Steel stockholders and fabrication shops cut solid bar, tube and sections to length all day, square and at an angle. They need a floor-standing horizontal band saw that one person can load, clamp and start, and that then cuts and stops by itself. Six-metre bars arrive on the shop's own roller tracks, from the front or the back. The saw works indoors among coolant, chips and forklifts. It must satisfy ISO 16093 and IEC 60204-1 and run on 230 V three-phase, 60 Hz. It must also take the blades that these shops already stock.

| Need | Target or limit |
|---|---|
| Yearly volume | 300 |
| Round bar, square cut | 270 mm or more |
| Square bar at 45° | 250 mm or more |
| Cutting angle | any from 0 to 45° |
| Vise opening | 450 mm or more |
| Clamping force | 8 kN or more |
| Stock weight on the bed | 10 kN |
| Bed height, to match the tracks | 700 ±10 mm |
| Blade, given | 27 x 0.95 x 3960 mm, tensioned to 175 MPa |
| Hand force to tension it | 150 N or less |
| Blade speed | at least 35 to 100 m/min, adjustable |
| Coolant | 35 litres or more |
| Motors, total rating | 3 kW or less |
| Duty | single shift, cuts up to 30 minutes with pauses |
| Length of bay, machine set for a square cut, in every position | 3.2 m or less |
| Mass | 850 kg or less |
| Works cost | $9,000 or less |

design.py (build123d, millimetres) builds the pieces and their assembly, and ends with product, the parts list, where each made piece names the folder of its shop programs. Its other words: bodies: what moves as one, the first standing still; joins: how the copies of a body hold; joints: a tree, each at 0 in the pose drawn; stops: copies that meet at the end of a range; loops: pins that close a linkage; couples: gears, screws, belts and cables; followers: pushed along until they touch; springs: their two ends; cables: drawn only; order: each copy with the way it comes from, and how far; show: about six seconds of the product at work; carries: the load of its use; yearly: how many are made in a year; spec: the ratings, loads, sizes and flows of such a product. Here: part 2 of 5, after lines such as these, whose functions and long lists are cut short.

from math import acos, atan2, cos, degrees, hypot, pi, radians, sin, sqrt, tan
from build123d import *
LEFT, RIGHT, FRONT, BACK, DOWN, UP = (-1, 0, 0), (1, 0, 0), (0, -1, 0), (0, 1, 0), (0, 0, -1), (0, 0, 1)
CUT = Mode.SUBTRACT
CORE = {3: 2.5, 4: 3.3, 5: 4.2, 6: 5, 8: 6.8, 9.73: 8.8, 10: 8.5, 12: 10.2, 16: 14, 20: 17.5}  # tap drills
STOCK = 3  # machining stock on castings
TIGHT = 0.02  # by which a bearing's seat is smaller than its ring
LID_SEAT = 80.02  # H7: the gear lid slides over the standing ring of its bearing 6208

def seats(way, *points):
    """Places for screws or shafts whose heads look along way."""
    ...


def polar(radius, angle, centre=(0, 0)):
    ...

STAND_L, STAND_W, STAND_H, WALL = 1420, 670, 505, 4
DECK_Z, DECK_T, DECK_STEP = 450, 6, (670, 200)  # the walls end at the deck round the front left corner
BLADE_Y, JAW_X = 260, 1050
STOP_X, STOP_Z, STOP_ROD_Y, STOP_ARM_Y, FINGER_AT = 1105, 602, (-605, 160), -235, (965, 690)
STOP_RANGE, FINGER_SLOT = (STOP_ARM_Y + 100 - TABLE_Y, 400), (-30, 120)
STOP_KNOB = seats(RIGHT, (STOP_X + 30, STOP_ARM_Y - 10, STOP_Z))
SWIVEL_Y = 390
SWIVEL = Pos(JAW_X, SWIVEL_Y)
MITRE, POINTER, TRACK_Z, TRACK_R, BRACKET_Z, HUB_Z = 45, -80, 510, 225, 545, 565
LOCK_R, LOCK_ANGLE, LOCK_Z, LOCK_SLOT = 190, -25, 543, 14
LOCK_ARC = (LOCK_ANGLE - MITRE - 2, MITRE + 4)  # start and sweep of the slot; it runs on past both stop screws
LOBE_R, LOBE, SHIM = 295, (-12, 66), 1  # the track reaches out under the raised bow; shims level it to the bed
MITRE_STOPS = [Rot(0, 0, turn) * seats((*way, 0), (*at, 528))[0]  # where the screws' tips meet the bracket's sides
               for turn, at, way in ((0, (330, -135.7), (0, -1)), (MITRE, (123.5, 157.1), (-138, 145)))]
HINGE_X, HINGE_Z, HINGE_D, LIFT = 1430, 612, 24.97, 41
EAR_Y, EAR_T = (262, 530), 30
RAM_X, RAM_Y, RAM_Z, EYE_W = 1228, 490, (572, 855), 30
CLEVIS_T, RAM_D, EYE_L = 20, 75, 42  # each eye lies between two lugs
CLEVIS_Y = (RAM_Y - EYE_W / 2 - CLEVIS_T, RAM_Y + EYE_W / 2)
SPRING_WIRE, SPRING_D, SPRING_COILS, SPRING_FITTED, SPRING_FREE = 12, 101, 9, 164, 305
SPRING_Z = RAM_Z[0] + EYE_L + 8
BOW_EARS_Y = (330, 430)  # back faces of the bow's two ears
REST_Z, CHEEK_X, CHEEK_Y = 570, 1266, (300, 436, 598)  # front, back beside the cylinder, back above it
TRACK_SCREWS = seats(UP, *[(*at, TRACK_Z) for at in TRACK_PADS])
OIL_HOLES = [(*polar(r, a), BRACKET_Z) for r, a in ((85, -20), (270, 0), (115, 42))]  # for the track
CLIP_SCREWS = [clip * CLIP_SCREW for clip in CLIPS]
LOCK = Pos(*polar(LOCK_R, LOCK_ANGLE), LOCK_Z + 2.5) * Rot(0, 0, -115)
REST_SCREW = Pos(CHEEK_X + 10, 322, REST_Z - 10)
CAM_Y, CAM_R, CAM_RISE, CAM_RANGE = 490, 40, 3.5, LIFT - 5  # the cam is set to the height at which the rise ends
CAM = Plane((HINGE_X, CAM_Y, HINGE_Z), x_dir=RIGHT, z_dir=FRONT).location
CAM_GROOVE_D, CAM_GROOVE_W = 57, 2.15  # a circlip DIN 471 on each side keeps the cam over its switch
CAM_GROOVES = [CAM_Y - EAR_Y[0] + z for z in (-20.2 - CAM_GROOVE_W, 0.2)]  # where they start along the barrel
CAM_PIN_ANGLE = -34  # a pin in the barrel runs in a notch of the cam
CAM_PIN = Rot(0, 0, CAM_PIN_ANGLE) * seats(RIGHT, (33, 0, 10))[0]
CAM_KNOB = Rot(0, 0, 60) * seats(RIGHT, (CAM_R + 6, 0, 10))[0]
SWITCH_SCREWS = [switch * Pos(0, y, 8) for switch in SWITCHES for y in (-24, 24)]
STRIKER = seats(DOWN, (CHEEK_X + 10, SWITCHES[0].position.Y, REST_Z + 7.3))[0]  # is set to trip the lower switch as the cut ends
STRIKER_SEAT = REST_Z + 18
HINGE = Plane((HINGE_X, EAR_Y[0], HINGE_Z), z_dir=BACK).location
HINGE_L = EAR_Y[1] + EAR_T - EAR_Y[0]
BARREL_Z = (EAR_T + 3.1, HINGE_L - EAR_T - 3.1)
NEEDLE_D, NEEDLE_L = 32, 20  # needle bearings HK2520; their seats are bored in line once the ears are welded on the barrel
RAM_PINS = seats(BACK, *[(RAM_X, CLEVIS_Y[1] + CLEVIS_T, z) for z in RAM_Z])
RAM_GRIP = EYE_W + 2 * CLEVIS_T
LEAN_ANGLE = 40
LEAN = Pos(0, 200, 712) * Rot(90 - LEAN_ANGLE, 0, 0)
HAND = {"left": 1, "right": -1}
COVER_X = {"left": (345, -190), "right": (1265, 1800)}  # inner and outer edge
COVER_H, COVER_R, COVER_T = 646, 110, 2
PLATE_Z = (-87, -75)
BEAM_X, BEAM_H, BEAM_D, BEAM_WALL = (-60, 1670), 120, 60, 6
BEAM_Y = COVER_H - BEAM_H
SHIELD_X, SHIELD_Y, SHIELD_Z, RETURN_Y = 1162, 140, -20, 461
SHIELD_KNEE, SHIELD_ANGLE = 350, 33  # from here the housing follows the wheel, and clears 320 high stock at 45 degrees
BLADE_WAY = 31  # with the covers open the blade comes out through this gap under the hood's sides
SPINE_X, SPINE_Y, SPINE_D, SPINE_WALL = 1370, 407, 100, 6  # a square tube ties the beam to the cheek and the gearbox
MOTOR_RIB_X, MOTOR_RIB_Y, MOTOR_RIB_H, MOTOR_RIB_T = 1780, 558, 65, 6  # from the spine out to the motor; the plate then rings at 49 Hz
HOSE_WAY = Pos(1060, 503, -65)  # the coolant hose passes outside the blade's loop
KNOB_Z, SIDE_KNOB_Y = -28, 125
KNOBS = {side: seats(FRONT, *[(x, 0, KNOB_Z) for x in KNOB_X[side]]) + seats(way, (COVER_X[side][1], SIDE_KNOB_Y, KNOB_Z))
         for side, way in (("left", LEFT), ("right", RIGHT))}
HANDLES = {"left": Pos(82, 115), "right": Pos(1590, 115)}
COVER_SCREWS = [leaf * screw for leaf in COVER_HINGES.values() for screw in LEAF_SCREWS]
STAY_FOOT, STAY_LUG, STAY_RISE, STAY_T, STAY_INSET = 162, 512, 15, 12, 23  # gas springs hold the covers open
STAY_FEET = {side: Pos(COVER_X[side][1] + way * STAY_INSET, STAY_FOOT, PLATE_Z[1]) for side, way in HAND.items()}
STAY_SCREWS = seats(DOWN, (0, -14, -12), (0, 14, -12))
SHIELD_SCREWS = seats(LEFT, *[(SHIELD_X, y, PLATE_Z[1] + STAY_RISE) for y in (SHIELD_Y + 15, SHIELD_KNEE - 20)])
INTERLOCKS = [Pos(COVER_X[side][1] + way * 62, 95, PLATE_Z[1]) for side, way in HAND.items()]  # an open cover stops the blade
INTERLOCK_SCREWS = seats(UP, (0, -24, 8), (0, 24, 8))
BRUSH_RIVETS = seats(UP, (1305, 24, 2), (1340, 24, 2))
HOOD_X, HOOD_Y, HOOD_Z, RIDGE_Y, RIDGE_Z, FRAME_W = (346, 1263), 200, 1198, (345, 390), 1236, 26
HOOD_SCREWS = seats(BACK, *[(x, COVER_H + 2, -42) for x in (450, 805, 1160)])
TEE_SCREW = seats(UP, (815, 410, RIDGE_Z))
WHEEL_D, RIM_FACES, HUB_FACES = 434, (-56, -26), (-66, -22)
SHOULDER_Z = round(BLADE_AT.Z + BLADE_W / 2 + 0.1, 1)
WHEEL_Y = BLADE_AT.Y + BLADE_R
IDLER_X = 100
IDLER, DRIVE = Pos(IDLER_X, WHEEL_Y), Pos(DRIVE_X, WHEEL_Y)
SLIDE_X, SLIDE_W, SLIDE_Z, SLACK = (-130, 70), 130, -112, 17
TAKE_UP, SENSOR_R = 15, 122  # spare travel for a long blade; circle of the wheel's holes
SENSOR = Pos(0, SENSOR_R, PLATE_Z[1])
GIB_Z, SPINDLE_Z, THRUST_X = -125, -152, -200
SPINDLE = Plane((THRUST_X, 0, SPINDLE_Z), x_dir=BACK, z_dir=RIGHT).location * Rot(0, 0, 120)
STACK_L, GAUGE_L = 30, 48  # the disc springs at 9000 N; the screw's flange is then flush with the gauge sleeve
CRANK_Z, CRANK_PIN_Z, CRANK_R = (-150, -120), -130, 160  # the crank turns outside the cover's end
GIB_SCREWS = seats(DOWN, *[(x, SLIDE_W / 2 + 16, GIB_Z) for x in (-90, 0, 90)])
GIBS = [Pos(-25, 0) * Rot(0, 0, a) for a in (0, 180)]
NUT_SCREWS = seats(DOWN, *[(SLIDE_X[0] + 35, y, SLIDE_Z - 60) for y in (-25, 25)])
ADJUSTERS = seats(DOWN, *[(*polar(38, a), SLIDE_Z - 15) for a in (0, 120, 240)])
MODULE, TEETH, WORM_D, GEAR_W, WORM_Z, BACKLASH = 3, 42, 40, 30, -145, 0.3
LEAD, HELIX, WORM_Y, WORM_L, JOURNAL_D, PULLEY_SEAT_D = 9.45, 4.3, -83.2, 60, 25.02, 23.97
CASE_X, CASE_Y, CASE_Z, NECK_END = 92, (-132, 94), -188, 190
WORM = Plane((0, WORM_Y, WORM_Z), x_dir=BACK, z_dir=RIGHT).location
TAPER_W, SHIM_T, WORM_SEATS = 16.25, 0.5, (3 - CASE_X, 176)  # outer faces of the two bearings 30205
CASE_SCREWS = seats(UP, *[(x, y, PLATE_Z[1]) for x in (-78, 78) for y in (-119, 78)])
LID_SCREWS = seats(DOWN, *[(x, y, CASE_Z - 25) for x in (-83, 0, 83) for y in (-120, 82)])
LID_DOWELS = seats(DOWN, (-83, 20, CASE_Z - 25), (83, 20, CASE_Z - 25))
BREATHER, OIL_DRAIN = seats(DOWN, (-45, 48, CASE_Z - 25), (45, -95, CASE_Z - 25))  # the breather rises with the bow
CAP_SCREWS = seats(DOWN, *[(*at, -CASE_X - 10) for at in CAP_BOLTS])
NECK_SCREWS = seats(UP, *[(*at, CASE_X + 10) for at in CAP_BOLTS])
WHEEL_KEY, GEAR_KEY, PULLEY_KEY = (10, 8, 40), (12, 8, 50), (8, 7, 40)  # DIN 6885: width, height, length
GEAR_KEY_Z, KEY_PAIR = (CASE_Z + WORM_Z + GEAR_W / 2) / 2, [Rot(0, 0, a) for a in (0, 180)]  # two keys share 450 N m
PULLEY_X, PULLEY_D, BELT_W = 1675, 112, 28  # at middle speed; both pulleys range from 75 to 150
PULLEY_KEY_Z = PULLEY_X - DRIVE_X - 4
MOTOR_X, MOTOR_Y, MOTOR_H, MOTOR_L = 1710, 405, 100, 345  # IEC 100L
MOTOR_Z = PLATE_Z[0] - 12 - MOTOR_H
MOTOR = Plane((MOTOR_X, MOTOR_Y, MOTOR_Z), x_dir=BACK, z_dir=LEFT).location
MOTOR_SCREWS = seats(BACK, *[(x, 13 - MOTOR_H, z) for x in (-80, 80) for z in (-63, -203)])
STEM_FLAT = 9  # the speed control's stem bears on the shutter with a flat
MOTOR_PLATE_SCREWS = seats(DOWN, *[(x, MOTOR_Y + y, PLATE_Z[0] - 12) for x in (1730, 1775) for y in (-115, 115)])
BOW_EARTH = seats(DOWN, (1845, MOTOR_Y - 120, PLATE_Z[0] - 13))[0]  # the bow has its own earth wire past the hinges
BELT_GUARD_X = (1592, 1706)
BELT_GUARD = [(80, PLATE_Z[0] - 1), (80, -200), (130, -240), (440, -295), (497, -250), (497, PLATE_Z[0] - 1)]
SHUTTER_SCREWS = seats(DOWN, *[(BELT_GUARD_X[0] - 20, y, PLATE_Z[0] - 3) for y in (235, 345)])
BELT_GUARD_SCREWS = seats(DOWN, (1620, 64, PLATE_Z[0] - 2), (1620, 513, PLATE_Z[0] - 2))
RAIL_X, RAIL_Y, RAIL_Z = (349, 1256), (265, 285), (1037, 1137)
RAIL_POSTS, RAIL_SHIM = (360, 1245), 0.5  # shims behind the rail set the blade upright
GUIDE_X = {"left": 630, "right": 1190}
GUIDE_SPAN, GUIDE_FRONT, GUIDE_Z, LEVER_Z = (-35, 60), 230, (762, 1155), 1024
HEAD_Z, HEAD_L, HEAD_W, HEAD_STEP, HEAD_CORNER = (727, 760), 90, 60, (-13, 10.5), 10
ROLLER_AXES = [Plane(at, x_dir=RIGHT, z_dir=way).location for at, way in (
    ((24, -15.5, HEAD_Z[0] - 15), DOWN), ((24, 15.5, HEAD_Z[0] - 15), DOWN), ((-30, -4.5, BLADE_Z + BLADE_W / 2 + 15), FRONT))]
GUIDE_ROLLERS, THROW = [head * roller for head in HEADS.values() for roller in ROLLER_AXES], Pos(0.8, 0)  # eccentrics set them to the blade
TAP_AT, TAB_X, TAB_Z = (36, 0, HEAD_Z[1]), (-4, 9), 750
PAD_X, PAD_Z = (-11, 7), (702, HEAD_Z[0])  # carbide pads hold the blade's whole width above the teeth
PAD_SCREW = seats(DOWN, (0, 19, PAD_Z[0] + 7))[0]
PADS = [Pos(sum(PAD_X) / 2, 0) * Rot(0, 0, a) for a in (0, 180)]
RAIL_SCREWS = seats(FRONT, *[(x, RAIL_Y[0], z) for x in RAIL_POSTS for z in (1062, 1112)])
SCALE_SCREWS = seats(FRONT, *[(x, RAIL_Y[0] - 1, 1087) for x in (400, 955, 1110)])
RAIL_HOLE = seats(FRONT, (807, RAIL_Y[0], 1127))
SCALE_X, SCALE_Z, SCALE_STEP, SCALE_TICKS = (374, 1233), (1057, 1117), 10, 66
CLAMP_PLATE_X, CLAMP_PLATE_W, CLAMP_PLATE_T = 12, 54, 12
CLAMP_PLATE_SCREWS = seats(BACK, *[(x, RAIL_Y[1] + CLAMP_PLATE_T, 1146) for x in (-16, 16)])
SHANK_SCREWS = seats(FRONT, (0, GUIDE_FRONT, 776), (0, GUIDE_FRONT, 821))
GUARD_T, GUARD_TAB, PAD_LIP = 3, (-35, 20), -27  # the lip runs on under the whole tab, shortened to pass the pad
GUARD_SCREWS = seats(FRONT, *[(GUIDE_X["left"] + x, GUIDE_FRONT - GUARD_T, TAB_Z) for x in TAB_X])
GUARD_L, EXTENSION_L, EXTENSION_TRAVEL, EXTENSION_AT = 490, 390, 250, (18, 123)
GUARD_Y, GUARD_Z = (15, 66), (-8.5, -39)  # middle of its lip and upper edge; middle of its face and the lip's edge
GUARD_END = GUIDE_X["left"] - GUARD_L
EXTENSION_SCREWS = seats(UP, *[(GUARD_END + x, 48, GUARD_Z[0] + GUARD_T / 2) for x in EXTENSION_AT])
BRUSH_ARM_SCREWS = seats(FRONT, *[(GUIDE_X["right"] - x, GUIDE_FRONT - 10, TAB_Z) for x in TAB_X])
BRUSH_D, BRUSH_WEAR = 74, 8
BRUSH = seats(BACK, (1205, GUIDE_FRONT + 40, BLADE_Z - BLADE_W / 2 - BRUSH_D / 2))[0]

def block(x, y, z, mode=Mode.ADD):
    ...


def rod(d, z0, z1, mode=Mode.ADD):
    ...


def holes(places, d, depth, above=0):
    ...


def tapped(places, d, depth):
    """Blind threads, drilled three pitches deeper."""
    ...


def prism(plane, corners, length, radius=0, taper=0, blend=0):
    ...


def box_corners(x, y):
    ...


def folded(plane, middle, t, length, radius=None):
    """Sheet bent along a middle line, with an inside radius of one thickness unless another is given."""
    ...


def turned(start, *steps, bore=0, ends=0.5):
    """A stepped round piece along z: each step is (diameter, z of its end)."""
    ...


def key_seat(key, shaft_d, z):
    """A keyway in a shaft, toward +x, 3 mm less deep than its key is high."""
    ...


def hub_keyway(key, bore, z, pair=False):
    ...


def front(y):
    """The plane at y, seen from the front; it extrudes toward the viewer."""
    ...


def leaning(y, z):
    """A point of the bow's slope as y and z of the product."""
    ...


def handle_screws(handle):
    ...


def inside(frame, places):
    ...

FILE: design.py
def make_stop_rod():
    with BuildPart() as bar:
        add(turned(0, (19.95, STOP_ROD_Y[1] - STOP_ROD_Y[0]), ends=0))
    return bar.part

def make_stop_arm():
    x, z = FINGER_AT
    outline = [(STOP_X + 28, STOP_Z - 28), (STOP_X + 28, z + 23), (x - 50, z + 23), (x - 50, z - 23), (STOP_X - 28, z - 23), (STOP_X - 28, STOP_Z - 28)]
    with BuildPart() as arm:
        add(prism(front(STOP_ARM_Y), outline, 20, 10))
        with BuildSketch(front(STOP_ARM_Y)):
            with Locations((x + sum(FINGER_SLOT) / 2, z)):
                SlotOverall(FINGER_SLOT[1] - FINGER_SLOT[0], 15)
        extrude(amount=20, mode=CUT)
        holes(seats(BACK, (STOP_X, STOP_ARM_Y, STOP_Z)), 20, 20)
        holes(STOP_KNOB, 10, 30)
    return arm.part


def make_stop_finger():
    with BuildPart() as finger:
        add(turned(-100, (28, 0), ends=2))
        tapped([Location()], 12, 24)
    return finger.part


# ---------------------------------------------------------------- swivel
def make_track_pad():
    with BuildPart() as pad:
        add(turned(DECK_Z, (70, TRACK_Z - 20 - SHIM), bore=12, ends=0))
    return pad.part


def make_pivot_foot():
    with BuildPart() as foot:
        add(turned(DECK_Z, (90, TRACK_Z - 20 - SHIM), bore=24, ends=0))
    return foot.part


def make_mitre_stop():
    with BuildPart() as stop:
        add(prism(Plane.YZ, box_corners((-20, 20), (DECK_Z, BRACKET_Z)), 20))
        holes(seats(RIGHT, (20, 0, MITRE_STOPS[0].position.Z)), 12, 20)
    return stop.part


def mitre_ticks():
    return [(polar(TRACK_R - (12 if a % 5 else 22), POINTER + a), polar(TRACK_R - 3, POINTER + a)) for a in range(MITRE + 1)]


def make_track():
    with BuildPart() as track:
        with BuildSketch(Plane.XY.offset(TRACK_Z)):
            with BuildLine():
                RadiusArc(polar(TRACK_R, -108), polar(TRACK_R, -32), -TRACK_R)
                Line(polar(TRACK_R, -32), polar(LOBE_R, LOBE[0]))
                RadiusArc(polar(LOBE_R, LOBE[0]), polar(LOBE_R, LOBE[1]), -LOBE_R)
                Polyline(polar(LOBE_R, LOBE[1]), polar(TRACK_R, 80), polar(52, 155))
                ThreePointArc(polar(52, 155), polar(52, 170), polar(52, 180))
                Line(polar(52, 180), polar(TRACK_R, -108))
            make_face()
        extrude(amount=-20)
        with BuildSketch(Plane.XY.offset(TRACK_Z)):
            with BuildLine():
                for tick in mitre_ticks():
                    Line(*tick)
            trace(line_width=0.4)
        extrude(amount=-0.3, mode=CUT)
        holes(seats(UP, (0, 0, TRACK_Z)), 20, 20)
        holes([LOCK], 12, 60)
        with Locations(*TRACK_SCREWS):
            CounterSinkHole(6.75, 13.5, 20, 90)
    return track.part


def make_pivot_sleeve():
    with BuildPart() as sleeve:
        add(turned(TRACK_Z, (59.94, HUB_Z + 0.1), (76, HUB_Z + 8), bore=21))
        rod(32, HUB_Z - 15, HUB_Z + 8, CUT)
    return sleeve.part


def cast_swivel_bracket():
    hinge = HINGE_X - JAW_X
    foot = Plane.XY.offset(TRACK_Z - 2 * STOCK)
    plan = [(0, 0), polar(TRACK_R - 10, POINTER), (130, -185), (185, -136), (hinge + 68, -136), (hinge + 68, 178), (145, 178), (0, 40)]
    ears = [(hinge, y - SWIVEL_Y + EAR_T / 2, HINGE_Z, 38, EAR_T) for y in EAR_Y]
    ears += [(RAM_X - JAW_X, y - SWIVEL_Y + CLEVIS_T / 2, RAM_Z[0], 26, CLEVIS_T) for y in CLEVIS_Y]
    with BuildPart() as bracket:
        add(prism(foot, plan, BRACKET_Z - TRACK_Z + 2 * STOCK, 5, 1))
        with BuildSketch(foot):
            Circle(48)
        extrude(amount=HUB_Z - TRACK_Z + 3 * STOCK, taper=1)
        for x, y, z, r, t in ears:
            with BuildSketch(front(y + EAR_T)):
                with BuildLine():
                    Polyline((x + r, z), (x + r + 12, BRACKET_Z - 1), (x - r - 12, BRACKET_Z - 1), (x - r, z))
                    RadiusArc((x - r, z), (x + r, z), r)
                make_face()
            ear = extrude(amount=2 * EAR_T, mode=Mode.PRIVATE)
            foot_t, top_t = t / 2 + 4.5, t / 2 + 2.5
            wedge = [(y - foot_t, BRACKET_Z - 1), (y + foot_t, BRACKET_Z - 1), (y + top_t, z + r), (y - top_t, z + r)]
            add(ear & prism(Plane.YZ, wedge, STAND_L))
        with BuildSketch(Plane.XY.offset(HUB_Z + STOCK)):
            Circle(27)
        extrude(amount=TRACK_Z - HUB_Z - 3 * STOCK, taper=2, mode=CUT)
    return bracket.part


def make_swivel_bracket():
    home, hinge = SWIVEL.inverse(), HINGE_X - JAW_X
    with BuildPart() as bracket:
        add(cast_swivel_bracket())
        block((-100, 500), (-300, 300), (0, TRACK_Z), CUT)
        rod(100, HUB_Z, HUB_Z + 10, CUT)
        rod(60, TRACK_Z, HUB_Z, CUT)
        for y in EAR_Y:
            for face in (y - SWIVEL_Y - 6, y - SWIVEL_Y + EAR_T):
                block((hinge - 60, hinge + 60), (face, face + 6), (HINGE_Z - 36, 700), CUT)
        for y in CLEVIS_Y:
            for face in (y - SWIVEL_Y - 6, y - SWIVEL_Y + CLEVIS_T):
                block((100, 270), (face, face + 6), (BRACKET_Z + 1, 700), CUT)
        for width, z in ((LOCK_SLOT, TRACK_Z), (28, LOCK_Z)):
            with BuildSketch(Plane.XY.offset(z)):
                SlotArc(CenterArc((0, 0), LOCK_R, *LOCK_ARC, mode=Mode.PRIVATE), width)
            extrude(amount=BRACKET_Z - z, mode=CUT)
        holes([home * HINGE * Rot(180, 0, 0)], 25, HINGE_L)
        holes([home * RAM_PINS[0]], 20, RAM_GRIP)
        holes([home * REST_SCREW], 16, 60)
        holes(seats(UP, *OIL_HOLES), 8, BRACKET_Z - TRACK_Z)
        tapped(inside(home, SWITCH_SCREWS), 5, 20)
        tapped(inside(home, CLIP_SCREWS), 5, 14)
    return bracket.part


def make_hinge_shaft():
    with BuildPart() as shaft:
        add(turned(-20, (16, 0), (HINGE_D, HINGE_L), (16, HINGE_L + 20), ends=1.5))
    return shaft.part


def make_hinge_barrel():
    with BuildPart() as barrel:
        add(turned(BARREL_Z[0], (60, BARREL_Z[1]), bore=30))
        rod(NEEDLE_D - TIGHT, BARREL_Z[0], BARREL_Z[0] + NEEDLE_L, CUT)
        rod(NEEDLE_D - TIGHT, BARREL_Z[1] - NEEDLE_L, BARREL_Z[1], CUT)
        holes([HINGE.inverse() * CAM * CAM_PIN], 6, 25)
        add([Pos(0, 0, z) * ring(CAM_GROOVE_D, 62, CAM_GROOVE_W) for z in CAM_GROOVES], mode=CUT)
    return barrel.part


def make_thrust_washer():
    with BuildPart() as washer:
        add(turned(0, (50, 3), bore=25.5, ends=0))
    return washer.part


def make_height_cam():
    """Clamped on the hinge barrel; its ramp trips the upper limit switch"""
    ramp, high = LIFT - 90 + 6, CAM_R + CAM_RISE  # at the highest setting it trips one degree before the stroke ends
    with BuildPart() as cam:
        with BuildSketch():
            with BuildLine():
                ThreePointArc(polar(CAM_R, 20), (-CAM_R, 0), polar(CAM_R, ramp - 10))
                Line(polar(CAM_R, ramp - 10), polar(high, ramp))
                RadiusArc(polar(high, ramp), polar(high, 10), -high)
                Line(polar(high, 10), polar(CAM_R, 20))
            make_face()
            Circle(30.2, mode=CUT)
            first, last = CAM_PIN_ANGLE, CAM_PIN_ANGLE + CAM_RANGE
            root, tip = polar(3.1, first - 90), polar(3.1, last + 90)
            Polygon(root, polar(35, first, root), polar(35, (first + last) / 2), polar(35, last, tip), tip, align=None, mode=CUT)
        extrude(amount=20)
        holes([CAM_KNOB], 6, 18)
    return cam.part


def make_spring_seat():
    with BuildPart() as seat:
        add(turned(SPRING_Z - 8, (SPRING_D - 3, SPRING_Z), (RAM_D + 1, SPRING_Z + 5), bore=21, ends=0))
    return seat.part


def make_balance_spring():
    return ring(SPRING_D - 2 * SPRING_WIRE, SPRING_D, SPRING_FITTED)


# ---------------------------------------------------------------- bow frame
def make_beam():
    with BuildPart() as beam:
        with BuildSketch(Plane.YZ.offset(BEAM_X[0])):
            with Locations((COVER_H - BEAM_H / 2, PLATE_Z[1] + BEAM_D / 2)):
                RectangleRounded(BEAM_H, BEAM_D, 1.5 * BEAM_WALL)
                RectangleRounded(BEAM_H - 2 * BEAM_WALL, BEAM_D - 2 * BEAM_WALL, BEAM_WALL / 2, mode=CUT)
        extrude(amount=BEAM_X[1] - BEAM_X[0])
        holes(HOOD_SCREWS + COVER_SCREWS, 6, 10)
    return beam.part


def housing_outline(side, z):
    """The outline that a wheel cover and the plate behind it share."""
    with BuildPart() as plate:
        block(COVER_X[side], (0, COVER_H), z)
        outer = plate.edges().filter_by(Axis.Z).group_by(Axis.X)[0 if side == "left" else -1]
        fillet(outer, COVER_R)
    return plate.part


def interlock_holes(switch):
    holes(inside(switch, INTERLOCK_SCREWS), 5, 20)
    holes([switch], 14, 12)  # for its cable


def make_idler_plate():
    with BuildPart() as plate:
        add(housing_outline("left", PLATE_Z))
        with BuildSketch(Plane.XY.offset(PLATE_Z[0])):
            with Locations((IDLER_X + (SLACK - TAKE_UP) / 2, WHEEL_Y)):
                SlotOverall(100 + SLACK + TAKE_UP, 106)
        extrude(amount=12, mode=CUT)
        holes([IDLER * SENSOR], 12.5, 12)
        interlock_holes(INTERLOCKS[0])
        holes(inside(STAY_FEET["left"], STAY_SCREWS), 6.6, 12)
        holes([IDLER * gib * screw for gib in GIBS for screw in GIB_SCREWS], 10, 50)
    return plate.part

def make_drive_plate():
    with BuildPart() as plate:
        add(housing_outline("right", PLATE_Z))
        block((1230, COVER_X["right"][0]), (35, COVER_H), PLATE_Z)
        notch = polar(150, 90 - SHIELD_ANGLE, (SHIELD_X, SHIELD_KNEE))
        edge = [(SHIELD_X, COVER_H), (SHIELD_X, BEAM_Y), notch, (SHIELD_X, SHIELD_KNEE), (SHIELD_X, SHIELD_Y)]
        add(prism(Plane.XY.offset(PLATE_Z[0]), [*edge, (COVER_X["right"][0], SHIELD_Y), (COVER_X["right"][0], COVER_H)], 12))
        interlock_holes(INTERLOCKS[1])
        holes(inside(STAY_FEET["right"], STAY_SCREWS), 6.6, 12)
        holes([DRIVE * Pos(0, 0, PLATE_Z[1])], 130, 12)
        holes(inside(DRIVE, CASE_SCREWS), 13.5, 12)
        window = box_corners((PULLEY_X - 32, PULLEY_X + 36), (WHEEL_Y + WORM_Y - 72, WHEEL_Y + WORM_Y + 72))  # the belt passes round the pulley
        add(prism(Plane.XY.offset(PLATE_Z[0]), window, 12, 8), mode=CUT)
        holes(MOTOR_PLATE_SCREWS, 10, 24)
        holes(BELT_GUARD_SCREWS + SHUTTER_SCREWS, 6, 15)
    return plate.part


def make_cheek():
    step = RAM_Z[1] - 24  # the lift cylinder swings under it
    fore, waist, back = CHEEK_Y
    outline = [(fore, REST_Z), (waist, REST_Z), (waist, step), (back - 55, step), (back, step + 60), leaning(515, PLATE_Z[0]), leaning(45, PLATE_Z[0])]
    with BuildPart() as cheek:
        add(prism(Plane.YZ.offset(CHEEK_X), outline, 20))
        block((CHEEK_X, CHEEK_X + 20), (STRIKER.position.Y - 18, STRIKER.position.Y + 18), (REST_Z, STRIKER_SEAT), CUT)
        tapped([STRIKER], 8, 32)
    return cheek.part


def make_spine():
    with BuildPart() as spine:
        with BuildSketch(front(COVER_H)):
            with Locations((SPINE_X + SPINE_D / 2, PLATE_Z[0] - SPINE_D / 2)):
                RectangleRounded(SPINE_D, SPINE_D, 1.5 * SPINE_WALL)
                RectangleRounded(SPINE_D - 2 * SPINE_WALL, SPINE_D - 2 * SPINE_WALL, SPINE_WALL / 2, mode=CUT)
        extrude(amount=COVER_H - SPINE_Y)
    return spine.part


def make_spine_web():
    with BuildPart() as web:
        block((CHEEK_X + 20, SPINE_X + SPINE_D + 8), (SPINE_Y - 12, SPINE_Y), (PLATE_Z[0] - SPINE_D - 6, PLATE_Z[0]))
    return web.part


def make_motor_rib():
    root, back = SPINE_X + SPINE_D, PLATE_Z[0]
    outline = [(root, back), (MOTOR_RIB_X, back), (MOTOR_RIB_X, back - 20), (MOTOR_RIB_X - 80, back - MOTOR_RIB_H), (root, back - MOTOR_RIB_H)]
    with BuildPart() as rib:
        add(prism(front(MOTOR_RIB_Y), outline, MOTOR_RIB_T))
    return rib.part


def make_hinge_ear():  # its heel lands on the swivel bracket just after the cylinder's stroke ends
    r, root = HINGE_Z - REST_Z, CHEEK_X + 20 - HINGE_X
    heel = [(Rot(0, 0, LIFT + 0.3) * Pos(x, BRACKET_Z - HINGE_Z)).position for x in (36, 52)]
    with BuildPart() as ear:
        with BuildSketch(Plane.XY):
            with BuildLine():
                Polyline((0, r), (root, r), (root, -r), (0, -r), *heel, polar(r, 45))
                RadiusArc(polar(r, 45), (0, r), -r)
            make_face()
            Circle(30.2, mode=CUT)
        extrude(amount=20)
    return ear.part


def make_front_ear():  # reaches up to the drive plate, and so braces the cheek
    r, root = HINGE_Z - REST_Z, CHEEK_X + 20 - HINGE_X
    y, z = leaning(0, PLATE_Z[0])
    top = z + (BOW_EARS_Y[0] - 20 - y) / tan(radians(LEAN_ANGLE)) - HINGE_Z
    with BuildPart() as ear:
        with BuildSketch(Plane.XY):
            with BuildLine():
                Polyline((r, 0), (r, top), (root, top), (root, -r), (0, -r))
                RadiusArc((0, -r), (r, 0), -r)
            make_face()
            Circle(30.2, mode=CUT)
        extrude(amount=20)
    return ear.part


def make_ram_lug():
    r, z = 22, RAM_Z[1]
    with BuildPart() as lug:
        with BuildSketch(front(CLEVIS_T)):
            with BuildLine():
                Polyline((RAM_X, z + r), (CHEEK_X, z + r), (CHEEK_X, z - r), (RAM_X, z - r))
                RadiusArc((RAM_X, z - r), (RAM_X, z + r), r)
            make_face()
            with Locations((RAM_X, z)):
                Circle(10, mode=CUT)
        extrude(amount=CLEVIS_T)
    return lug.part


def make_rail_bracket():
    face, y = PLATE_Z[1] + BEAM_D, RAIL_Y[1] + RAIL_SHIM
    outline = [(y, RAIL_Z[0] + 8), leaning(BEAM_Y + 10, 10), leaning(BEAM_Y + 10, face), leaning(COVER_H - 12, face), (y, RAIL_Z[1] - 7)]
    with BuildPart() as bracket:
        add(prism(Plane.YZ.offset(RAIL_POSTS[0] - 10), outline, 20))
        tapped(RAIL_SCREWS[:2], 8, 40)
    return bracket.part


def make_side_wall():  # swings up with the left cover, and so frees the blade
    with BuildPart() as wall:
        block((COVER_X["left"][0] - 4, COVER_X["left"][0] - 1), (100, 455), (PLATE_Z[1] + 2, -COVER_T))
    return wall.part


def make_cover_lip():  # closes the blade's way over the wheel shield while the right cover is shut
    with BuildPart() as lip:
        block((COVER_X["right"][0] + 3, COVER_X["right"][0] + 6), (SHIELD_Y, 500), (SHIELD_Z + 1.5, -COVER_T))
    return lip.part


def make_guard_rest():
    """Stands in the left housing and keeps the far end of the blade guard, or of its extension, off the blade."""
    lip, edge, back = GUARD_Y[0], GUARD_Z[1], PLATE_Z[1]
    outline = [(3, back), (lip + 1, back), (lip + 1, edge - 17), (lip + 10, edge - 4), (lip + 7, edge), (lip - 3, edge - 8.5), (lip - 3, -20), (3, -20)]
    with BuildPart() as rest:
        add(prism(Plane.YZ.offset(COVER_X["left"][0] - 14), outline, 12))
    return rest.part


def make_return_guard():
    with BuildPart() as guard:
        add(folded(Plane.YZ.offset(350), [(BEAM_Y, -64), (RETURN_Y, -64), (RETURN_Y, 1 - BLADE_WAY)], 2, HOOD_X[1] - 353))
        holes([HOSE_WAY], 18, 0, 2)
    return guard.part


def make_knob_lug():
    with BuildPart() as lug:
        block((-12.5, 12.5), (0, 10), (PLATE_Z[1], -15))
        holes(seats(FRONT, (0, 0, KNOB_Z)), 6, 10)
    return lug.part


def make_wheel_shield():
    knee, end, right = (SHIELD_X, SHIELD_KNEE), RETURN_Y - 4, COVER_X["right"][0] + 8
    slant = (end - SHIELD_KNEE) / cos(radians(SHIELD_ANGLE))
    wall = [(1, PLATE_Z[1] + 1), (1, SHIELD_Z - 1), (20, SHIELD_Z - 1)]
    with BuildPart() as shield:
        for turn, start, length in ((0, -2, SHIELD_KNEE - SHIELD_Y - 2), (-SHIELD_ANGLE, slant, slant - 2)):
            add(Pos(knee) * Rot(0, 0, turn) * folded(front(start), wall, 2, length))
        inner = (SHIELD_X + 7, SHIELD_KNEE - 2)
        top = [(inner[0], SHIELD_Y), (right, SHIELD_Y), (right, end - 4), polar(slant - 2.4, 90 - SHIELD_ANGLE, inner), inner]
        add(prism(Plane.XY.offset(SHIELD_Z - 2), top, 2))
        holes(SHIELD_SCREWS, 6.6, 2)
    return shield.part


# ---------------------------------------------------------------- covers
def make_left_cover():
    with BuildPart() as cover:
        add(housing_outline("left", (-COVER_T, 0)))
        holes(handle_screws(HANDLES["left"]), 6.6, 15)
    return cover.part


def make_right_cover():
    with BuildPart() as cover:
        add(housing_outline("right", (-COVER_T, 0)))
        holes(handle_screws(HANDLES["right"]), 6.6, 15)
        holes(BRUSH_RIVETS, 5.2, 5)
    return cover.part


def cover_rim(side):
    inner, outer = COVER_X[side]
    outer += HAND[side] * COVER_T / 2
    middle = [(outer + HAND[side] * (COVER_R + 8), COVER_H - 1), (outer, COVER_H - 1), (outer, 1), (inner, 1)]
    with BuildPart() as rim:
        add(folded(Plane.XY.offset(PLATE_Z[1] + 2), middle, COVER_T, -PLATE_Z[1] - 2 - COVER_T, COVER_R - COVER_T))
        holes(KNOBS[side], 8, COVER_T)
    return rim.part


def stay_lug(half):
    with BuildPart() as lug:
        with BuildSketch(Plane.YZ.offset(-STAY_T / 2)) as outline:
            Polygon(*box_corners((-half, half), (0, STAY_RISE + 10)), align=None)
            fillet(outline.vertices().group_by(Axis.Y)[-1], 6)
        extrude(amount=STAY_T)
        holes(seats(RIGHT, (STAY_T / 2, 0, STAY_RISE)), 6, STAY_T)
    return lug.part


def make_stay_lug():
    return stay_lug(11)


def make_stay_foot():
    with BuildPart() as foot:
        add(stay_lug(22))
        tapped(STAY_SCREWS, 6, 22)
    return foot.part


def make_left_rim():
    return cover_rim("left")


def make_right_rim():
    return cover_rim("right")


def hood_section(inset):
    """Front top corner, ridge and back of the gap cover, inset from its outside."""
    ridge_end = COVER_H + 2 - inset
    back = (RIDGE_Z - inset - leaning(ridge_end, 0)[1]) / sin(radians(LEAN_ANGLE))
    shift = inset * tan(atan2(RIDGE_Z - HOOD_Z, RIDGE_Y[1] - RIDGE_Y[0]) / 2)
    return [(HOOD_Y + inset, HOOD_Z - inset), (RIDGE_Y[0] + shift, HOOD_Z - inset), (RIDGE_Y[1] + shift, RIDGE_Z - inset), leaning(ridge_end, back)]


def make_hood_top():
    middle = [(HOOD_Y + 1, HOOD_Z - FRAME_W), *hood_section(1), leaning(COVER_H + 1, -60)]
    with BuildPart() as top:
        add(folded(Plane.YZ.offset(HOOD_X[0] + 2), middle, 2, HOOD_X[1] - HOOD_X[0] - 4))
        holes(inside(LEAN, HOOD_SCREWS) + TEE_SCREW, 6.6, 3)
    return top.part


def hood_side(side):
    x = HOOD_X[0] + 1 if side == "left" else HOOD_X[1] - 1
    foot, edge = (15, 1) if side == "left" else (24, SHIELD_Z + BLADE_WAY)
    low = leaning(foot, edge)[1]
    outline = [(HOOD_Y, low), *hood_section(0), leaning(COVER_H + 2, edge), leaning(foot, edge)]
    with BuildPart() as wall:
        add(folded(Plane.XY.offset(low), [(x + HAND[side] * FRAME_W, HOOD_Y + 1), (x, HOOD_Y + 1), (x, STAND_W)], 2, HOOD_Z - FRAME_W - low))
        block((x - 1, x + 1), (HOOD_Y + 6, STAND_W), (low, RIDGE_Z))
        add(prism(Plane.YZ, outline, STAND_L), mode=Mode.INTERSECT)
    return wall.part


def make_hood_left():
    return hood_side("left")


def make_hood_right():
    return hood_side("right")


def make_brush_guard():
    knee = leaning(-3, 1)
    with BuildPart() as guard:
        add(folded(Plane.YZ.offset(1268), [leaning(38, 1), knee, (knee[0], 615)], 2, 90))
        block((1240, 1268), (knee[0] - 1, knee[0] + 1), (615, 700))
        holes(inside(LEAN, BRUSH_RIVETS), 5.2, 3)
    return guard.part


# ---------------------------------------------------------------- wheels and blade tension
def cast_wheel():
    r, (back, face), low, high = WHEEL_D / 2, HUB_FACES, RIM_FACES[0] - STOCK, RIM_FACES[1] + STOCK
    section = [(0, back - STOCK), (42, back - STOCK), (46, -48), (r - 22, -48), (r - 20, low), (r + 9, low), (r + 10, -42),
               (r + 9, high), (r - 20, high), (r - 22, -36), (46, -36), (44, face + STOCK), (0, face + STOCK)]
    with BuildPart() as wheel:
        with BuildSketch(Plane.XZ) as half:
            Polygon(*section, align=None)
            fillet(half.vertices().filter_by(lambda v: round(v.Y) in (-48, -36)), 4)
        revolve(axis=Axis.Z)
        with Locations((0, 0, -42)), PolarLocations(SENSOR_R, 6):
            Cone(40, 41, 10, align=(Align.CENTER, Align.CENTER, Align.MIN), mode=CUT)
            Cone(41, 40, 10, align=(Align.CENTER, Align.CENTER, Align.MAX), mode=CUT)
    return wheel.part


def blade_wheel(bore):
    """The rim, with a shoulder for the blade's back; the teeth overhang its other edge."""
    back, face = HUB_FACES
    with BuildPart() as wheel:
        add(cast_wheel())
        add(turned(back, (120, RIM_FACES[0]), (WHEEL_D, SHOULDER_Z), (WHEEL_D + 12, RIM_FACES[1]), (120, face), ends=0), mode=Mode.INTERSECT)
        rod(bore, back, face, CUT)
    return wheel.part


def make_drive_wheel():
    with BuildPart() as wheel:
        add(blade_wheel(35))
        hub_keyway(WHEEL_KEY, 35, HUB_FACES, pair=True)
    return wheel.part


def make_idler_wheel():
    back, face = HUB_FACES
    with BuildPart() as wheel:
        add(blade_wheel(46))
        rod(52 - TIGHT, back, back + 15, CUT)  # seats of bearings 6205
        rod(52 - TIGHT, face - 15, face, CUT)
    return wheel.part


def make_idler_axle():
    back, face = HUB_FACES
    with BuildPart() as axle:
        add(turned(PLATE_Z[0] + 2, (100, back - 5), (32, back), (25, face - 3), (20, face + 14), ends=1))
        holes(ADJUSTERS, 8, 60)
    return axle.part


def make_idler_spacer():
    with BuildPart() as spacer:
        add(turned(HUB_FACES[0] + 15, (32, HUB_FACES[1] - 15), bore=25.5, ends=0))
    return spacer.part


def make_adjuster():
    """Three of these hollow screws tilt the axle for tracking; a screw through each locks it."""
    with BuildPart() as adjuster:
        with BuildSketch():
            RegularPolygon(11, 6, major_radius=False)
        extrude(amount=-10)
        rod(16, -42, -10)
        chamfer(adjuster.edges().sort_by(Axis.Z)[0], 1)
        rod(9, -42, 0, CUT)
    return adjuster.part


def make_tension_slide():
    with BuildPart() as slide:
        block(SLIDE_X, (-SLIDE_W / 2, SLIDE_W / 2), (SLIDE_Z, PLATE_Z[0]))
        holes(ADJUSTERS, 16, 45)
        holes(NUT_SCREWS, 12, 90)
    return slide.part


def make_gib():
    edge = SLIDE_W / 2
    with BuildPart() as gib:
        block((-115, 115), (edge - 12, edge + 30), (GIB_Z, PLATE_Z[0]))
        block((-115, 115), (0, edge + 0.1), (SLIDE_Z - 0.1, PLATE_Z[0]), CUT)
        holes(GIB_SCREWS, 11, 38)
    return gib.part


def make_tension_nut():
    with BuildPart() as nut:
        block((SLIDE_X[0], SLIDE_X[0] + 50), (-40, 40), (SLIDE_Z - 60, SLIDE_Z))
        holes(NUT_SCREWS, 13.5, 60)
        holes(seats(LEFT, (SLIDE_X[0], 0, SPINDLE_Z)), 16, 50)
    return nut.part


def make_thrust_block():
    with BuildPart() as plate:
        add(prism(Plane.YZ.offset(THRUST_X), [(-55, PLATE_Z[0]), (55, PLATE_Z[0]), (30, SPINDLE_Z - 30), (-30, SPINDLE_Z - 30)], 20))
        holes([SPINDLE], 20, 0, 20)
    return plate.part


def make_tension_screw():
    with BuildPart() as screw:
        add(turned(CRANK_Z[0], (15.97, CRANK_Z[1]), (22, -GAUGE_L), (35, -STACK_L - 10), (19.92, 40), (16, 130), ends=1.5))
        holes(seats(BACK, (0, 10, CRANK_PIN_Z)), 5, 20)
    return screw.part


def make_tension_gauge():
    with BuildPart() as sleeve:
        add(turned(-GAUGE_L, (48.3, 0), bore=41.9, ends=0))
    return sleeve.part


# ---------------------------------------------------------------- gearbox
def cast_gear_case():
    rim = Plane.XY.offset(CASE_Z - STOCK)
    with BuildPart() as case:
        add(prism(Plane.XY.offset(PLATE_Z[0] + STOCK), box_corners((-CASE_X - 4, CASE_X + 4), CASE_Y), CASE_Z - PLATE_Z[0] - 2 * STOCK, 4, 1))
        add(prism(rim, box_corners((-74, 74), (-111, 72)), 72, 20, 2, 3), mode=CUT)
        with BuildSketch(Plane.XY.offset(-119)):
            Circle(28)
        extrude(amount=40, taper=2, mode=CUT)
    return case.part


def make_gear_case():
    with BuildPart() as case:
        add(cast_gear_case())
        block((-CASE_X, CASE_X), (-200, 200), (CASE_Z, PLATE_Z[0]), Mode.INTERSECT)
        rod(62, -120, PLATE_Z[0], CUT)  # seal 40 x 62
        rod(80 - TIGHT, -120, -99, CUT)  # bearing 6208
        with Locations(WORM):
            rod(52 - TIGHT, -CASE_X, -60, CUT)
            rod(62, 60, CASE_X, CUT)
        tapped(CASE_SCREWS, 12, 34)
        tapped(LID_SCREWS, 8, 42)
        holes(LID_DOWELS, 6, 40)
        holes(LID_DOWELS, 5.8, 42)
        tapped(inside(WORM, CAP_SCREWS + NECK_SCREWS), 6, 22)
    return case.part


def make_gear_lid():
    with BuildPart() as lid:
        add(prism(Plane.XY.offset(CASE_Z), box_corners((-CASE_X, CASE_X), (CASE_Y[0] - 1, CASE_Y[1] + 1)), -25, 6))
        rod(LID_SEAT, CASE_Z - 18, CASE_Z, CUT)
        rod(60, CASE_Z - 20, CASE_Z, CUT)
        holes(LID_SCREWS, 9, 25)
        holes(LID_DOWELS, 6, 25)
        holes([BREATHER], 16, 25)
        holes([OIL_DRAIN], 12, 25)
    return lid.part


def make_worm_cap():
    with BuildPart() as cap:
        add(turned(-CASE_X - 10, (88, -CASE_X), (51.92, WORM_SEATS[0] - SHIM_T)))
        rod(44, -CASE_X - 1, WORM_SEATS[0], CUT)
        holes(CAP_SCREWS, 6.6, 10)
    return cap.part


def make_worm_neck():
    with BuildPart() as neck:
        add(turned(CASE_X - 6, (61.96, CASE_X), (88, CASE_X + 10), (62, NECK_END), bore=40))  # seal 25 x 40
        rod(53, CASE_X - 6, WORM_SEATS[1] - TAPER_W, CUT)
        rod(52 - TIGHT, CASE_X - 6, WORM_SEATS[1], CUT)
        holes(NECK_SCREWS, 6.6, 10)
    return neck.part


def worm_blank():
    return turned(WORM_SEATS[0], (JOURNAL_D, WORM_SEATS[0] + TAPER_W), (31, -WORM_L / 2), (WORM_D + 2 * MODULE, WORM_L / 2),
                  (31, WORM_SEATS[1] - TAPER_W), (JOURNAL_D, NECK_END + 5), (PULLEY_SEAT_D, PULLEY_KEY_Z + 28), ends=1)


def make_worm():
    r = WORM_D / 2
    top, root = r + MODULE + 0.5, r - 1.25 * MODULE
    flank = tan(radians(20))
    width = lambda at: LEAD / 4 + 0.05 + (at - r) * flank  # half the groove
    with BuildPart() as groove:
        with BuildLine():
            Helix(LEAD, LEAD, r)
        with BuildSketch(Plane.XZ):
            Polygon((root, -width(root)), (top, -width(top)), (top, width(top)), (root, width(root)), align=None)
        sweep(is_frenet=True)
    with BuildPart() as worm:
        add(worm_blank())
        for turn in range(-4, 4):
            add(groove.part.moved(Pos(0, 0, turn * LEAD)), mode=CUT)
        add(key_seat(PULLEY_KEY, 24, PULLEY_KEY_Z), mode=CUT)
    return worm.part

def make_output_shaft():
    back, face = HUB_FACES
    with BuildPart() as shaft:
        add(turned(CASE_Z - 18, (40.01, CASE_Z + 0.5), (41.97, WORM_Z + GEAR_W / 2), (50, -117), (40.01, back), (34.97, face - 0.5), ends=1))
        with Locations(*KEY_PAIR):
            add(key_seat(WHEEL_KEY, 35, (back + face) / 2), mode=CUT)
            add(key_seat(GEAR_KEY, 42, GEAR_KEY_Z), mode=CUT)
        tapped(seats(UP, (0, 0, face - 0.5)), 12, 24)
    return shaft.part


def make_wheel_washer():
    with BuildPart() as washer:
        add(turned(HUB_FACES[1], (55, HUB_FACES[1] + 5), bore=13.5, ends=0))
    return washer.part

# ---------------------------------------------------------------- belt drive
def make_motor_plate():
    with BuildPart() as plate:
        add(prism(Plane.XY.offset(PLATE_Z[0]), box_corners((MOTOR_X + 2, 1935), (MOTOR_Y - 138, MOTOR_Y + 138)), -12, 10))
        with BuildSketch(Plane.XY.offset(PLATE_Z[0])):
            with Locations(*[(screw.position.X, screw.position.Y) for screw in MOTOR_PLATE_SCREWS]):
                SlotCenterToCenter(10, 11, rotation=90)
        extrude(amount=-12, mode=CUT)
        holes(inside(MOTOR, MOTOR_SCREWS), 10, 25)
        holes([BOW_EARTH], 6, 13)
    return plate.part


def make_belt_guard():
    feet = (52, PLATE_Z[0] - 1), (525, PLATE_Z[0] - 1)
    with BuildPart() as guard:
        add(folded(Plane.YZ.offset(BELT_GUARD_X[0] + 2), [feet[0], *BELT_GUARD, feet[1]], 2, BELT_GUARD_X[1] - BELT_GUARD_X[0] - 4))
        holes(BELT_GUARD_SCREWS, 6.6, 2)
    return guard.part


def belt_guard_side(x, *shafts):
    with BuildPart() as side:
        add(prism(Plane.YZ.offset(x), BELT_GUARD, 2))
        with BuildSketch(Plane.YZ.offset(x)):
            with Locations(*[(y, z + 75) for y, z in shafts]):
                SlotCenterToCenter(150, 34, rotation=90)
        extrude(amount=2, mode=CUT)
    return side.part


def make_belt_guard_left():
    return belt_guard_side(BELT_GUARD_X[0], (MOTOR_Y, MOTOR_Z), (WHEEL_Y + WORM_Y, WORM_Z))


def make_belt_guard_right():
    return belt_guard_side(BELT_GUARD_X[1] - 2, (MOTOR_Y, MOTOR_Z))


def make_shutter():
    """Covers the two slots in the belt guard's left wall, and keeps the speed control from turning; it is unscrewed to change the belt."""
    x, back, stem, worm = BELT_GUARD_X[0] - 2, PLATE_Z[0], MOTOR_Z + STEM_FLAT + 0.2, WORM_Z + 16
    outline = [(140, back), (MOTOR_Y + 35, back), (MOTOR_Y + 35, stem), (MOTOR_Y - 35, stem), (MOTOR_Y - 75, worm), (140, worm)]
    with BuildPart() as shutter:
        add(folded(front(COVER_H), [(x - 30, back - 1.5), (x, back - 1.5), (x, stem)], 3, COVER_H))
        add(prism(Plane.YZ, outline, MOTOR_X), mode=Mode.INTERSECT)
        holes(SHUTTER_SCREWS, 6.6, 3)
    return shutter.part


# ---------------------------------------------------------------- rail and guides
def make_rail():
    with BuildPart() as rail:
        block(RAIL_X, RAIL_Y, RAIL_Z)
        with Locations(*RAIL_SCREWS):
            CounterSinkHole(4.5, 9, 20, 90)
        holes(SCALE_SCREWS, 5, 21)
        holes(RAIL_HOLE, 6, 20)
    return rail.part


def scale_ticks():
    """Centimetres from the fixed jaw, along both edges."""
    return [((JAW_X - k * SCALE_STEP, edge + way * 2), (JAW_X - k * SCALE_STEP, edge + way * (10 if k % 5 else 18)))
            for edge, way in zip(SCALE_Z, (1, -1)) for k in range(SCALE_TICKS)]


def make_scale():
    face = front(RAIL_Y[0] - 1)
    with BuildPart() as strip:
        block(SCALE_X, (RAIL_Y[0] - 1, RAIL_Y[0]), SCALE_Z)
        with BuildSketch(face):
            add([Face(Wire.make_polygon(box_corners((x - 0.2, x + 0.2), sorted((z0, z1))))) for (x, z0), (_, z1) in scale_ticks()])
        extrude(amount=-0.3, mode=CUT)
        holes(SCALE_SCREWS, 5.5, 1)
    return strip.part


def cast_guide_arm(side):
    (x0, x1), (z0, z1) = GUIDE_SPAN, GUIDE_Z
    outline = [(HAND[side] * x, z) for x, z in ((x0, z0), (28, z0), (28, 820), (x1, 880), (x1, z1), (x0, z1))]
    with BuildPart() as arm:
        add(prism(front(RAIL_Y[1] + STOCK), outline, RAIL_Y[1] + STOCK - GUIDE_FRONT, 5, 1))
        add(prism(Plane.YZ.offset(-100), [(GUIDE_FRONT, z1 - 7), (GUIDE_FRONT + 25, z1), (GUIDE_FRONT, z1)], 200), mode=CUT)
    return arm.part


def guide_arm(side):
    across = (-100, 100)
    with BuildPart() as arm:
        add(cast_guide_arm(side))
        block(across, (RAIL_Y[1], 300), GUIDE_Z, CUT)
        block(across, (RAIL_Y[1] - 1, 300), (GUIDE_Z[0], RAIL_Z[1]), CUT)  # lets the clamp plate close on the rail
        block(across, (RAIL_Y[0], 300), (RAIL_Z[0] - 0.2, RAIL_Z[1]), CUT)
        block(across, (RAIL_Y[0] - 4.5, 300), (SCALE_Z[0] - 1, SCALE_Z[1] + 1), CUT)
        holes(seats(FRONT, (HAND[side] * CLAMP_PLATE_X, GUIDE_FRONT, LEVER_Z)), 13.5, 60)
        tapped(inside(Pos(HAND[side] * CLAMP_PLATE_X, 0), CLAMP_PLATE_SCREWS), 8, 28)
        holes(seats(DOWN, (0, BLADE_Y, GUIDE_Z[0])), 20, 85)
        holes(SHANK_SCREWS, 8, 30)
    return arm.part


def make_left_arm():
    return guide_arm("left")


def make_right_arm():
    return guide_arm("right")


def make_clamp_plate():
    with BuildPart() as plate:
        add(prism(front(RAIL_Y[1]), box_corners((-CLAMP_PLATE_W / 2, CLAMP_PLATE_W / 2), (LEVER_Z - 20, GUIDE_Z[1] + 5)), -CLAMP_PLATE_T, 5))
        holes(CLAMP_PLATE_SCREWS, 9, CLAMP_PLATE_T)
        holes(seats(FRONT, (0, RAIL_Y[1], LEVER_Z)), 12, CLAMP_PLATE_T)
    return plate.part


def make_guide_head():
    with BuildPart() as head:
        block((-HEAD_L / 2, HEAD_L / 2), (-HEAD_W / 2, HEAD_W / 2), HEAD_Z)
        chamfer(head.edges().filter_by(Axis.Z).group_by(Axis.X)[-1].sort_by(Axis.Y)[0], HEAD_CORNER)  # passes the stock at 45 degrees
        add(prism(Plane.XY.offset(HEAD_Z[0]), box_corners((-100, HEAD_STEP[0]), (-100, HEAD_STEP[1])), 40, 5.5), mode=CUT)
        holes(seats(UP, (0, 0, HEAD_Z[1])), 20, 40)
        tapped([roller * THROW for roller in ROLLER_AXES], 6, 26)
        tapped([pad * PAD_SCREW for pad in PADS], 6, 29)
        holes(seats(UP, TAP_AT), 9.73, 10)  # G1/8
        holes(seats(UP, TAP_AT), CORE[9.73], 40)
        for way in (FRONT, BACK):
            tapped(seats(way, *[(x, way[1] * HEAD_W / 2, TAB_Z) for x in TAB_X]), 6, 12)
    return head.part


def make_guide_shank():  # the pressed end is knurled
    with BuildPart() as shank:
        add(turned(HEAD_Z[0] + 2, (20.08, HEAD_Z[1]), (19.96, 835), ends=1))
    return shank.part


def make_eccentric():
    with BuildPart() as eccentric:
        add(hexagon(14, -15, -9))
        rod(9.98, -9, -0.2)
        holes([THROW], 6.4, 15)
    return eccentric.part


def make_blade_guard():
    (lip, top), (face, edge), (left, right) = GUARD_Y, GUARD_Z, GUARD_TAB
    foot, tab_y = leaning(lip + 6, face), GUIDE_FRONT - GUARD_T / 2
    knee = (tab_y, foot[1] + (tab_y - foot[0]) / tan(radians(LEAN_ANGLE)))
    with BuildPart() as guard:
        for reach, depth, end in ((top, edge, left - 5), (lip + 16, edge, PAD_X[0] - 4), (lip + 16, PAD_LIP, right)):
            add(folded(Plane.YZ.offset(GUARD_END), [leaning(reach, face), leaning(lip, face), leaning(lip, depth)], GUARD_T, GUARD_L + end))
        add(folded(Plane.YZ.offset(GUIDE_X["left"] + left), [foot, knee, (tab_y, HEAD_Z[1])], GUARD_T, right - left))
        holes(GUARD_SCREWS, 6.6, GUARD_T)
        holes(inside(LEAN, EXTENSION_SCREWS), 5.3, GUARD_T)
    return guard.part


def make_guard_extension():  # slides inside the blade guard
    lip, top, face = GUARD_Y[0] + GUARD_T / 2 + 1.5, GUARD_Y[1], GUARD_Z[0] - GUARD_T / 2 - 1
    ends = GUARD_END + EXTENSION_AT[0], GUARD_END + EXTENSION_AT[1] + EXTENSION_TRAVEL
    with BuildPart() as extension:
        add(folded(Plane.YZ.offset(GUARD_END), [(top, face), (lip, face), (lip, GUARD_Z[1])], 2, EXTENSION_L))
        block((GUARD_END, GUARD_END + 25), (top, top + 20), (face - 1, face + 1))  # finger tab
        with BuildSketch(Plane.XY.offset(face)):
            with Locations((sum(ends) / 2, EXTENSION_SCREWS[0].position.Y)):
                SlotOverall(ends[1] - ends[0] + 5.3, 5.3)
        extrude(amount=1, both=True, mode=CUT)
    return extension.part


def make_brush_arm():
    x, z = BRUSH.position.X, BRUSH.position.Z
    outline = [(x - 16, z - 16), (x + 16, z - 16), (x + 16, HEAD_Z[1]), (x - 36, HEAD_Z[1]), (x - 36, 730), (x - 16, 710)]
    with BuildPart() as arm:
        add(prism(front(GUIDE_FRONT), outline, 10, 4))
        with BuildSketch(front(GUIDE_FRONT)):  # the arm is set higher as the brush wears
            with Locations(*[(screw.position.X, TAB_Z - BRUSH_WEAR / 2) for screw in BRUSH_ARM_SCREWS]):
                SlotCenterToCenter(BRUSH_WEAR, 7.2, rotation=90)
        extrude(amount=10, mode=CUT)
        holes([BRUSH], 8, 55)
    return arm.part


# ---------------------------------------------------------------- bought: standard parts
def socket_screw(d, length):
    with BuildPart() as screw:
        rod(d, -length, 0)
        rod({5: 8.5, 6: 10, 8: 13, 10: 16, 12: 18, 16: 24, 20: 30}[d], 0, d)
        add(hexagon(0.8 * d, d / 2, d), mode=CUT)
    return screw.part


def button_screw(d, length):
    with BuildPart() as screw:
        rod(1.75 * d, 0, 0.55 * d)
        fillet(screw.edges().sort_by(Axis.Z)[-1], 0.45 * d)
        rod(d, -length, 0)
        add(hexagon(0.6 * d, 0.2 * d, d), mode=CUT)
    return screw.part


def hexagon(flats, z0, z1):
    return prism(Plane.XY.offset(z0), [polar(flats / 2 / cos(pi / 6), 60 * k) for k in range(6)], z1 - z0)


FLATS = {6: 10, 8: 13, 10: 16, 12: 18, 16: 24, 20: 30}


def hex_screw(d, length):
    with BuildPart() as screw:
        add(hexagon(FLATS[d], 0, {6: 4, 8: 5.3, 10: 6.4, 12: 7.5, 16: 10}[d]))
        rod(d, -length, 0)
    return screw.part


def sunk_screw(d, length):
    with BuildPart() as screw:
        Cone(d / 2, 1.12 * d, 0.62 * d, align=(Align.CENTER, Align.CENTER, Align.MAX))
        rod(d, -length, 0)
        add(hexagon(0.65 * d, -0.4 * d, 0), mode=CUT)
    return screw.part


def set_screw(d, length):
    with BuildPart() as screw:
        rod(d, -length, 0)
        add(hexagon(d / 2, -4, 0), mode=CUT)
    return screw.part


def shoulder_screw(d, length, thread, thread_l):
    with BuildPart() as screw:
        add(turned(-length - thread_l, (thread, -length), (d - 0.04, 0), (1.5 * d, 0.7 * d)))
        add(hexagon(d / 2, 0.3 * d, d), mode=CUT)
    return screw.part


def make_ram_pin():
    """Headed, with a groove for a circlip DIN 471."""
    return turned(-RAM_GRIP - 5, (19.96, -RAM_GRIP - 1.5), (19, -RAM_GRIP - 0.2), (19.96, 0), (30, 5), ends=1)


def make_circlip(groove, outside, t):
    with BuildPart() as clip:
        add(ring(groove, outside, t))
        block((0, outside / 2), (-1, 1), (0, t), CUT)
    return clip.part


def nut(d, height, flats=None):
    with BuildPart() as part:
        add(hexagon(flats or FLATS[d], 0, height))
        rod(d, 0, height, CUT)
    return part.part


def ring(bore, outside, height):
    return turned(0, (outside, height), bore=bore, ends=0)


def bearing(bore, outside, width, ball=0):
    """Inner and outer ring; the row of balls that keeps them together is one bead"""
    split = bore + 0.32 * (outside - bore)
    with BuildPart() as inner:
        add(ring(bore, split, width))
        if ball:
            with Locations((0, 0, width / 2)):
                Torus(split / 2, ball / 2)
    with BuildPart() as outer:
        add(ring(split + 0.2, outside, width))
        if ball:
            with Locations((0, 0, width / 2)):
                Torus(split / 2, ball / 2 + 0.1, mode=CUT)
    return inner.part, outer.part


def rivet(d, grip):
    with BuildPart() as part:
        add(turned(-grip - 3, (1.75 * d, -grip), (d, 0), (1.75 * d, 3), ends=2))
    return part.part
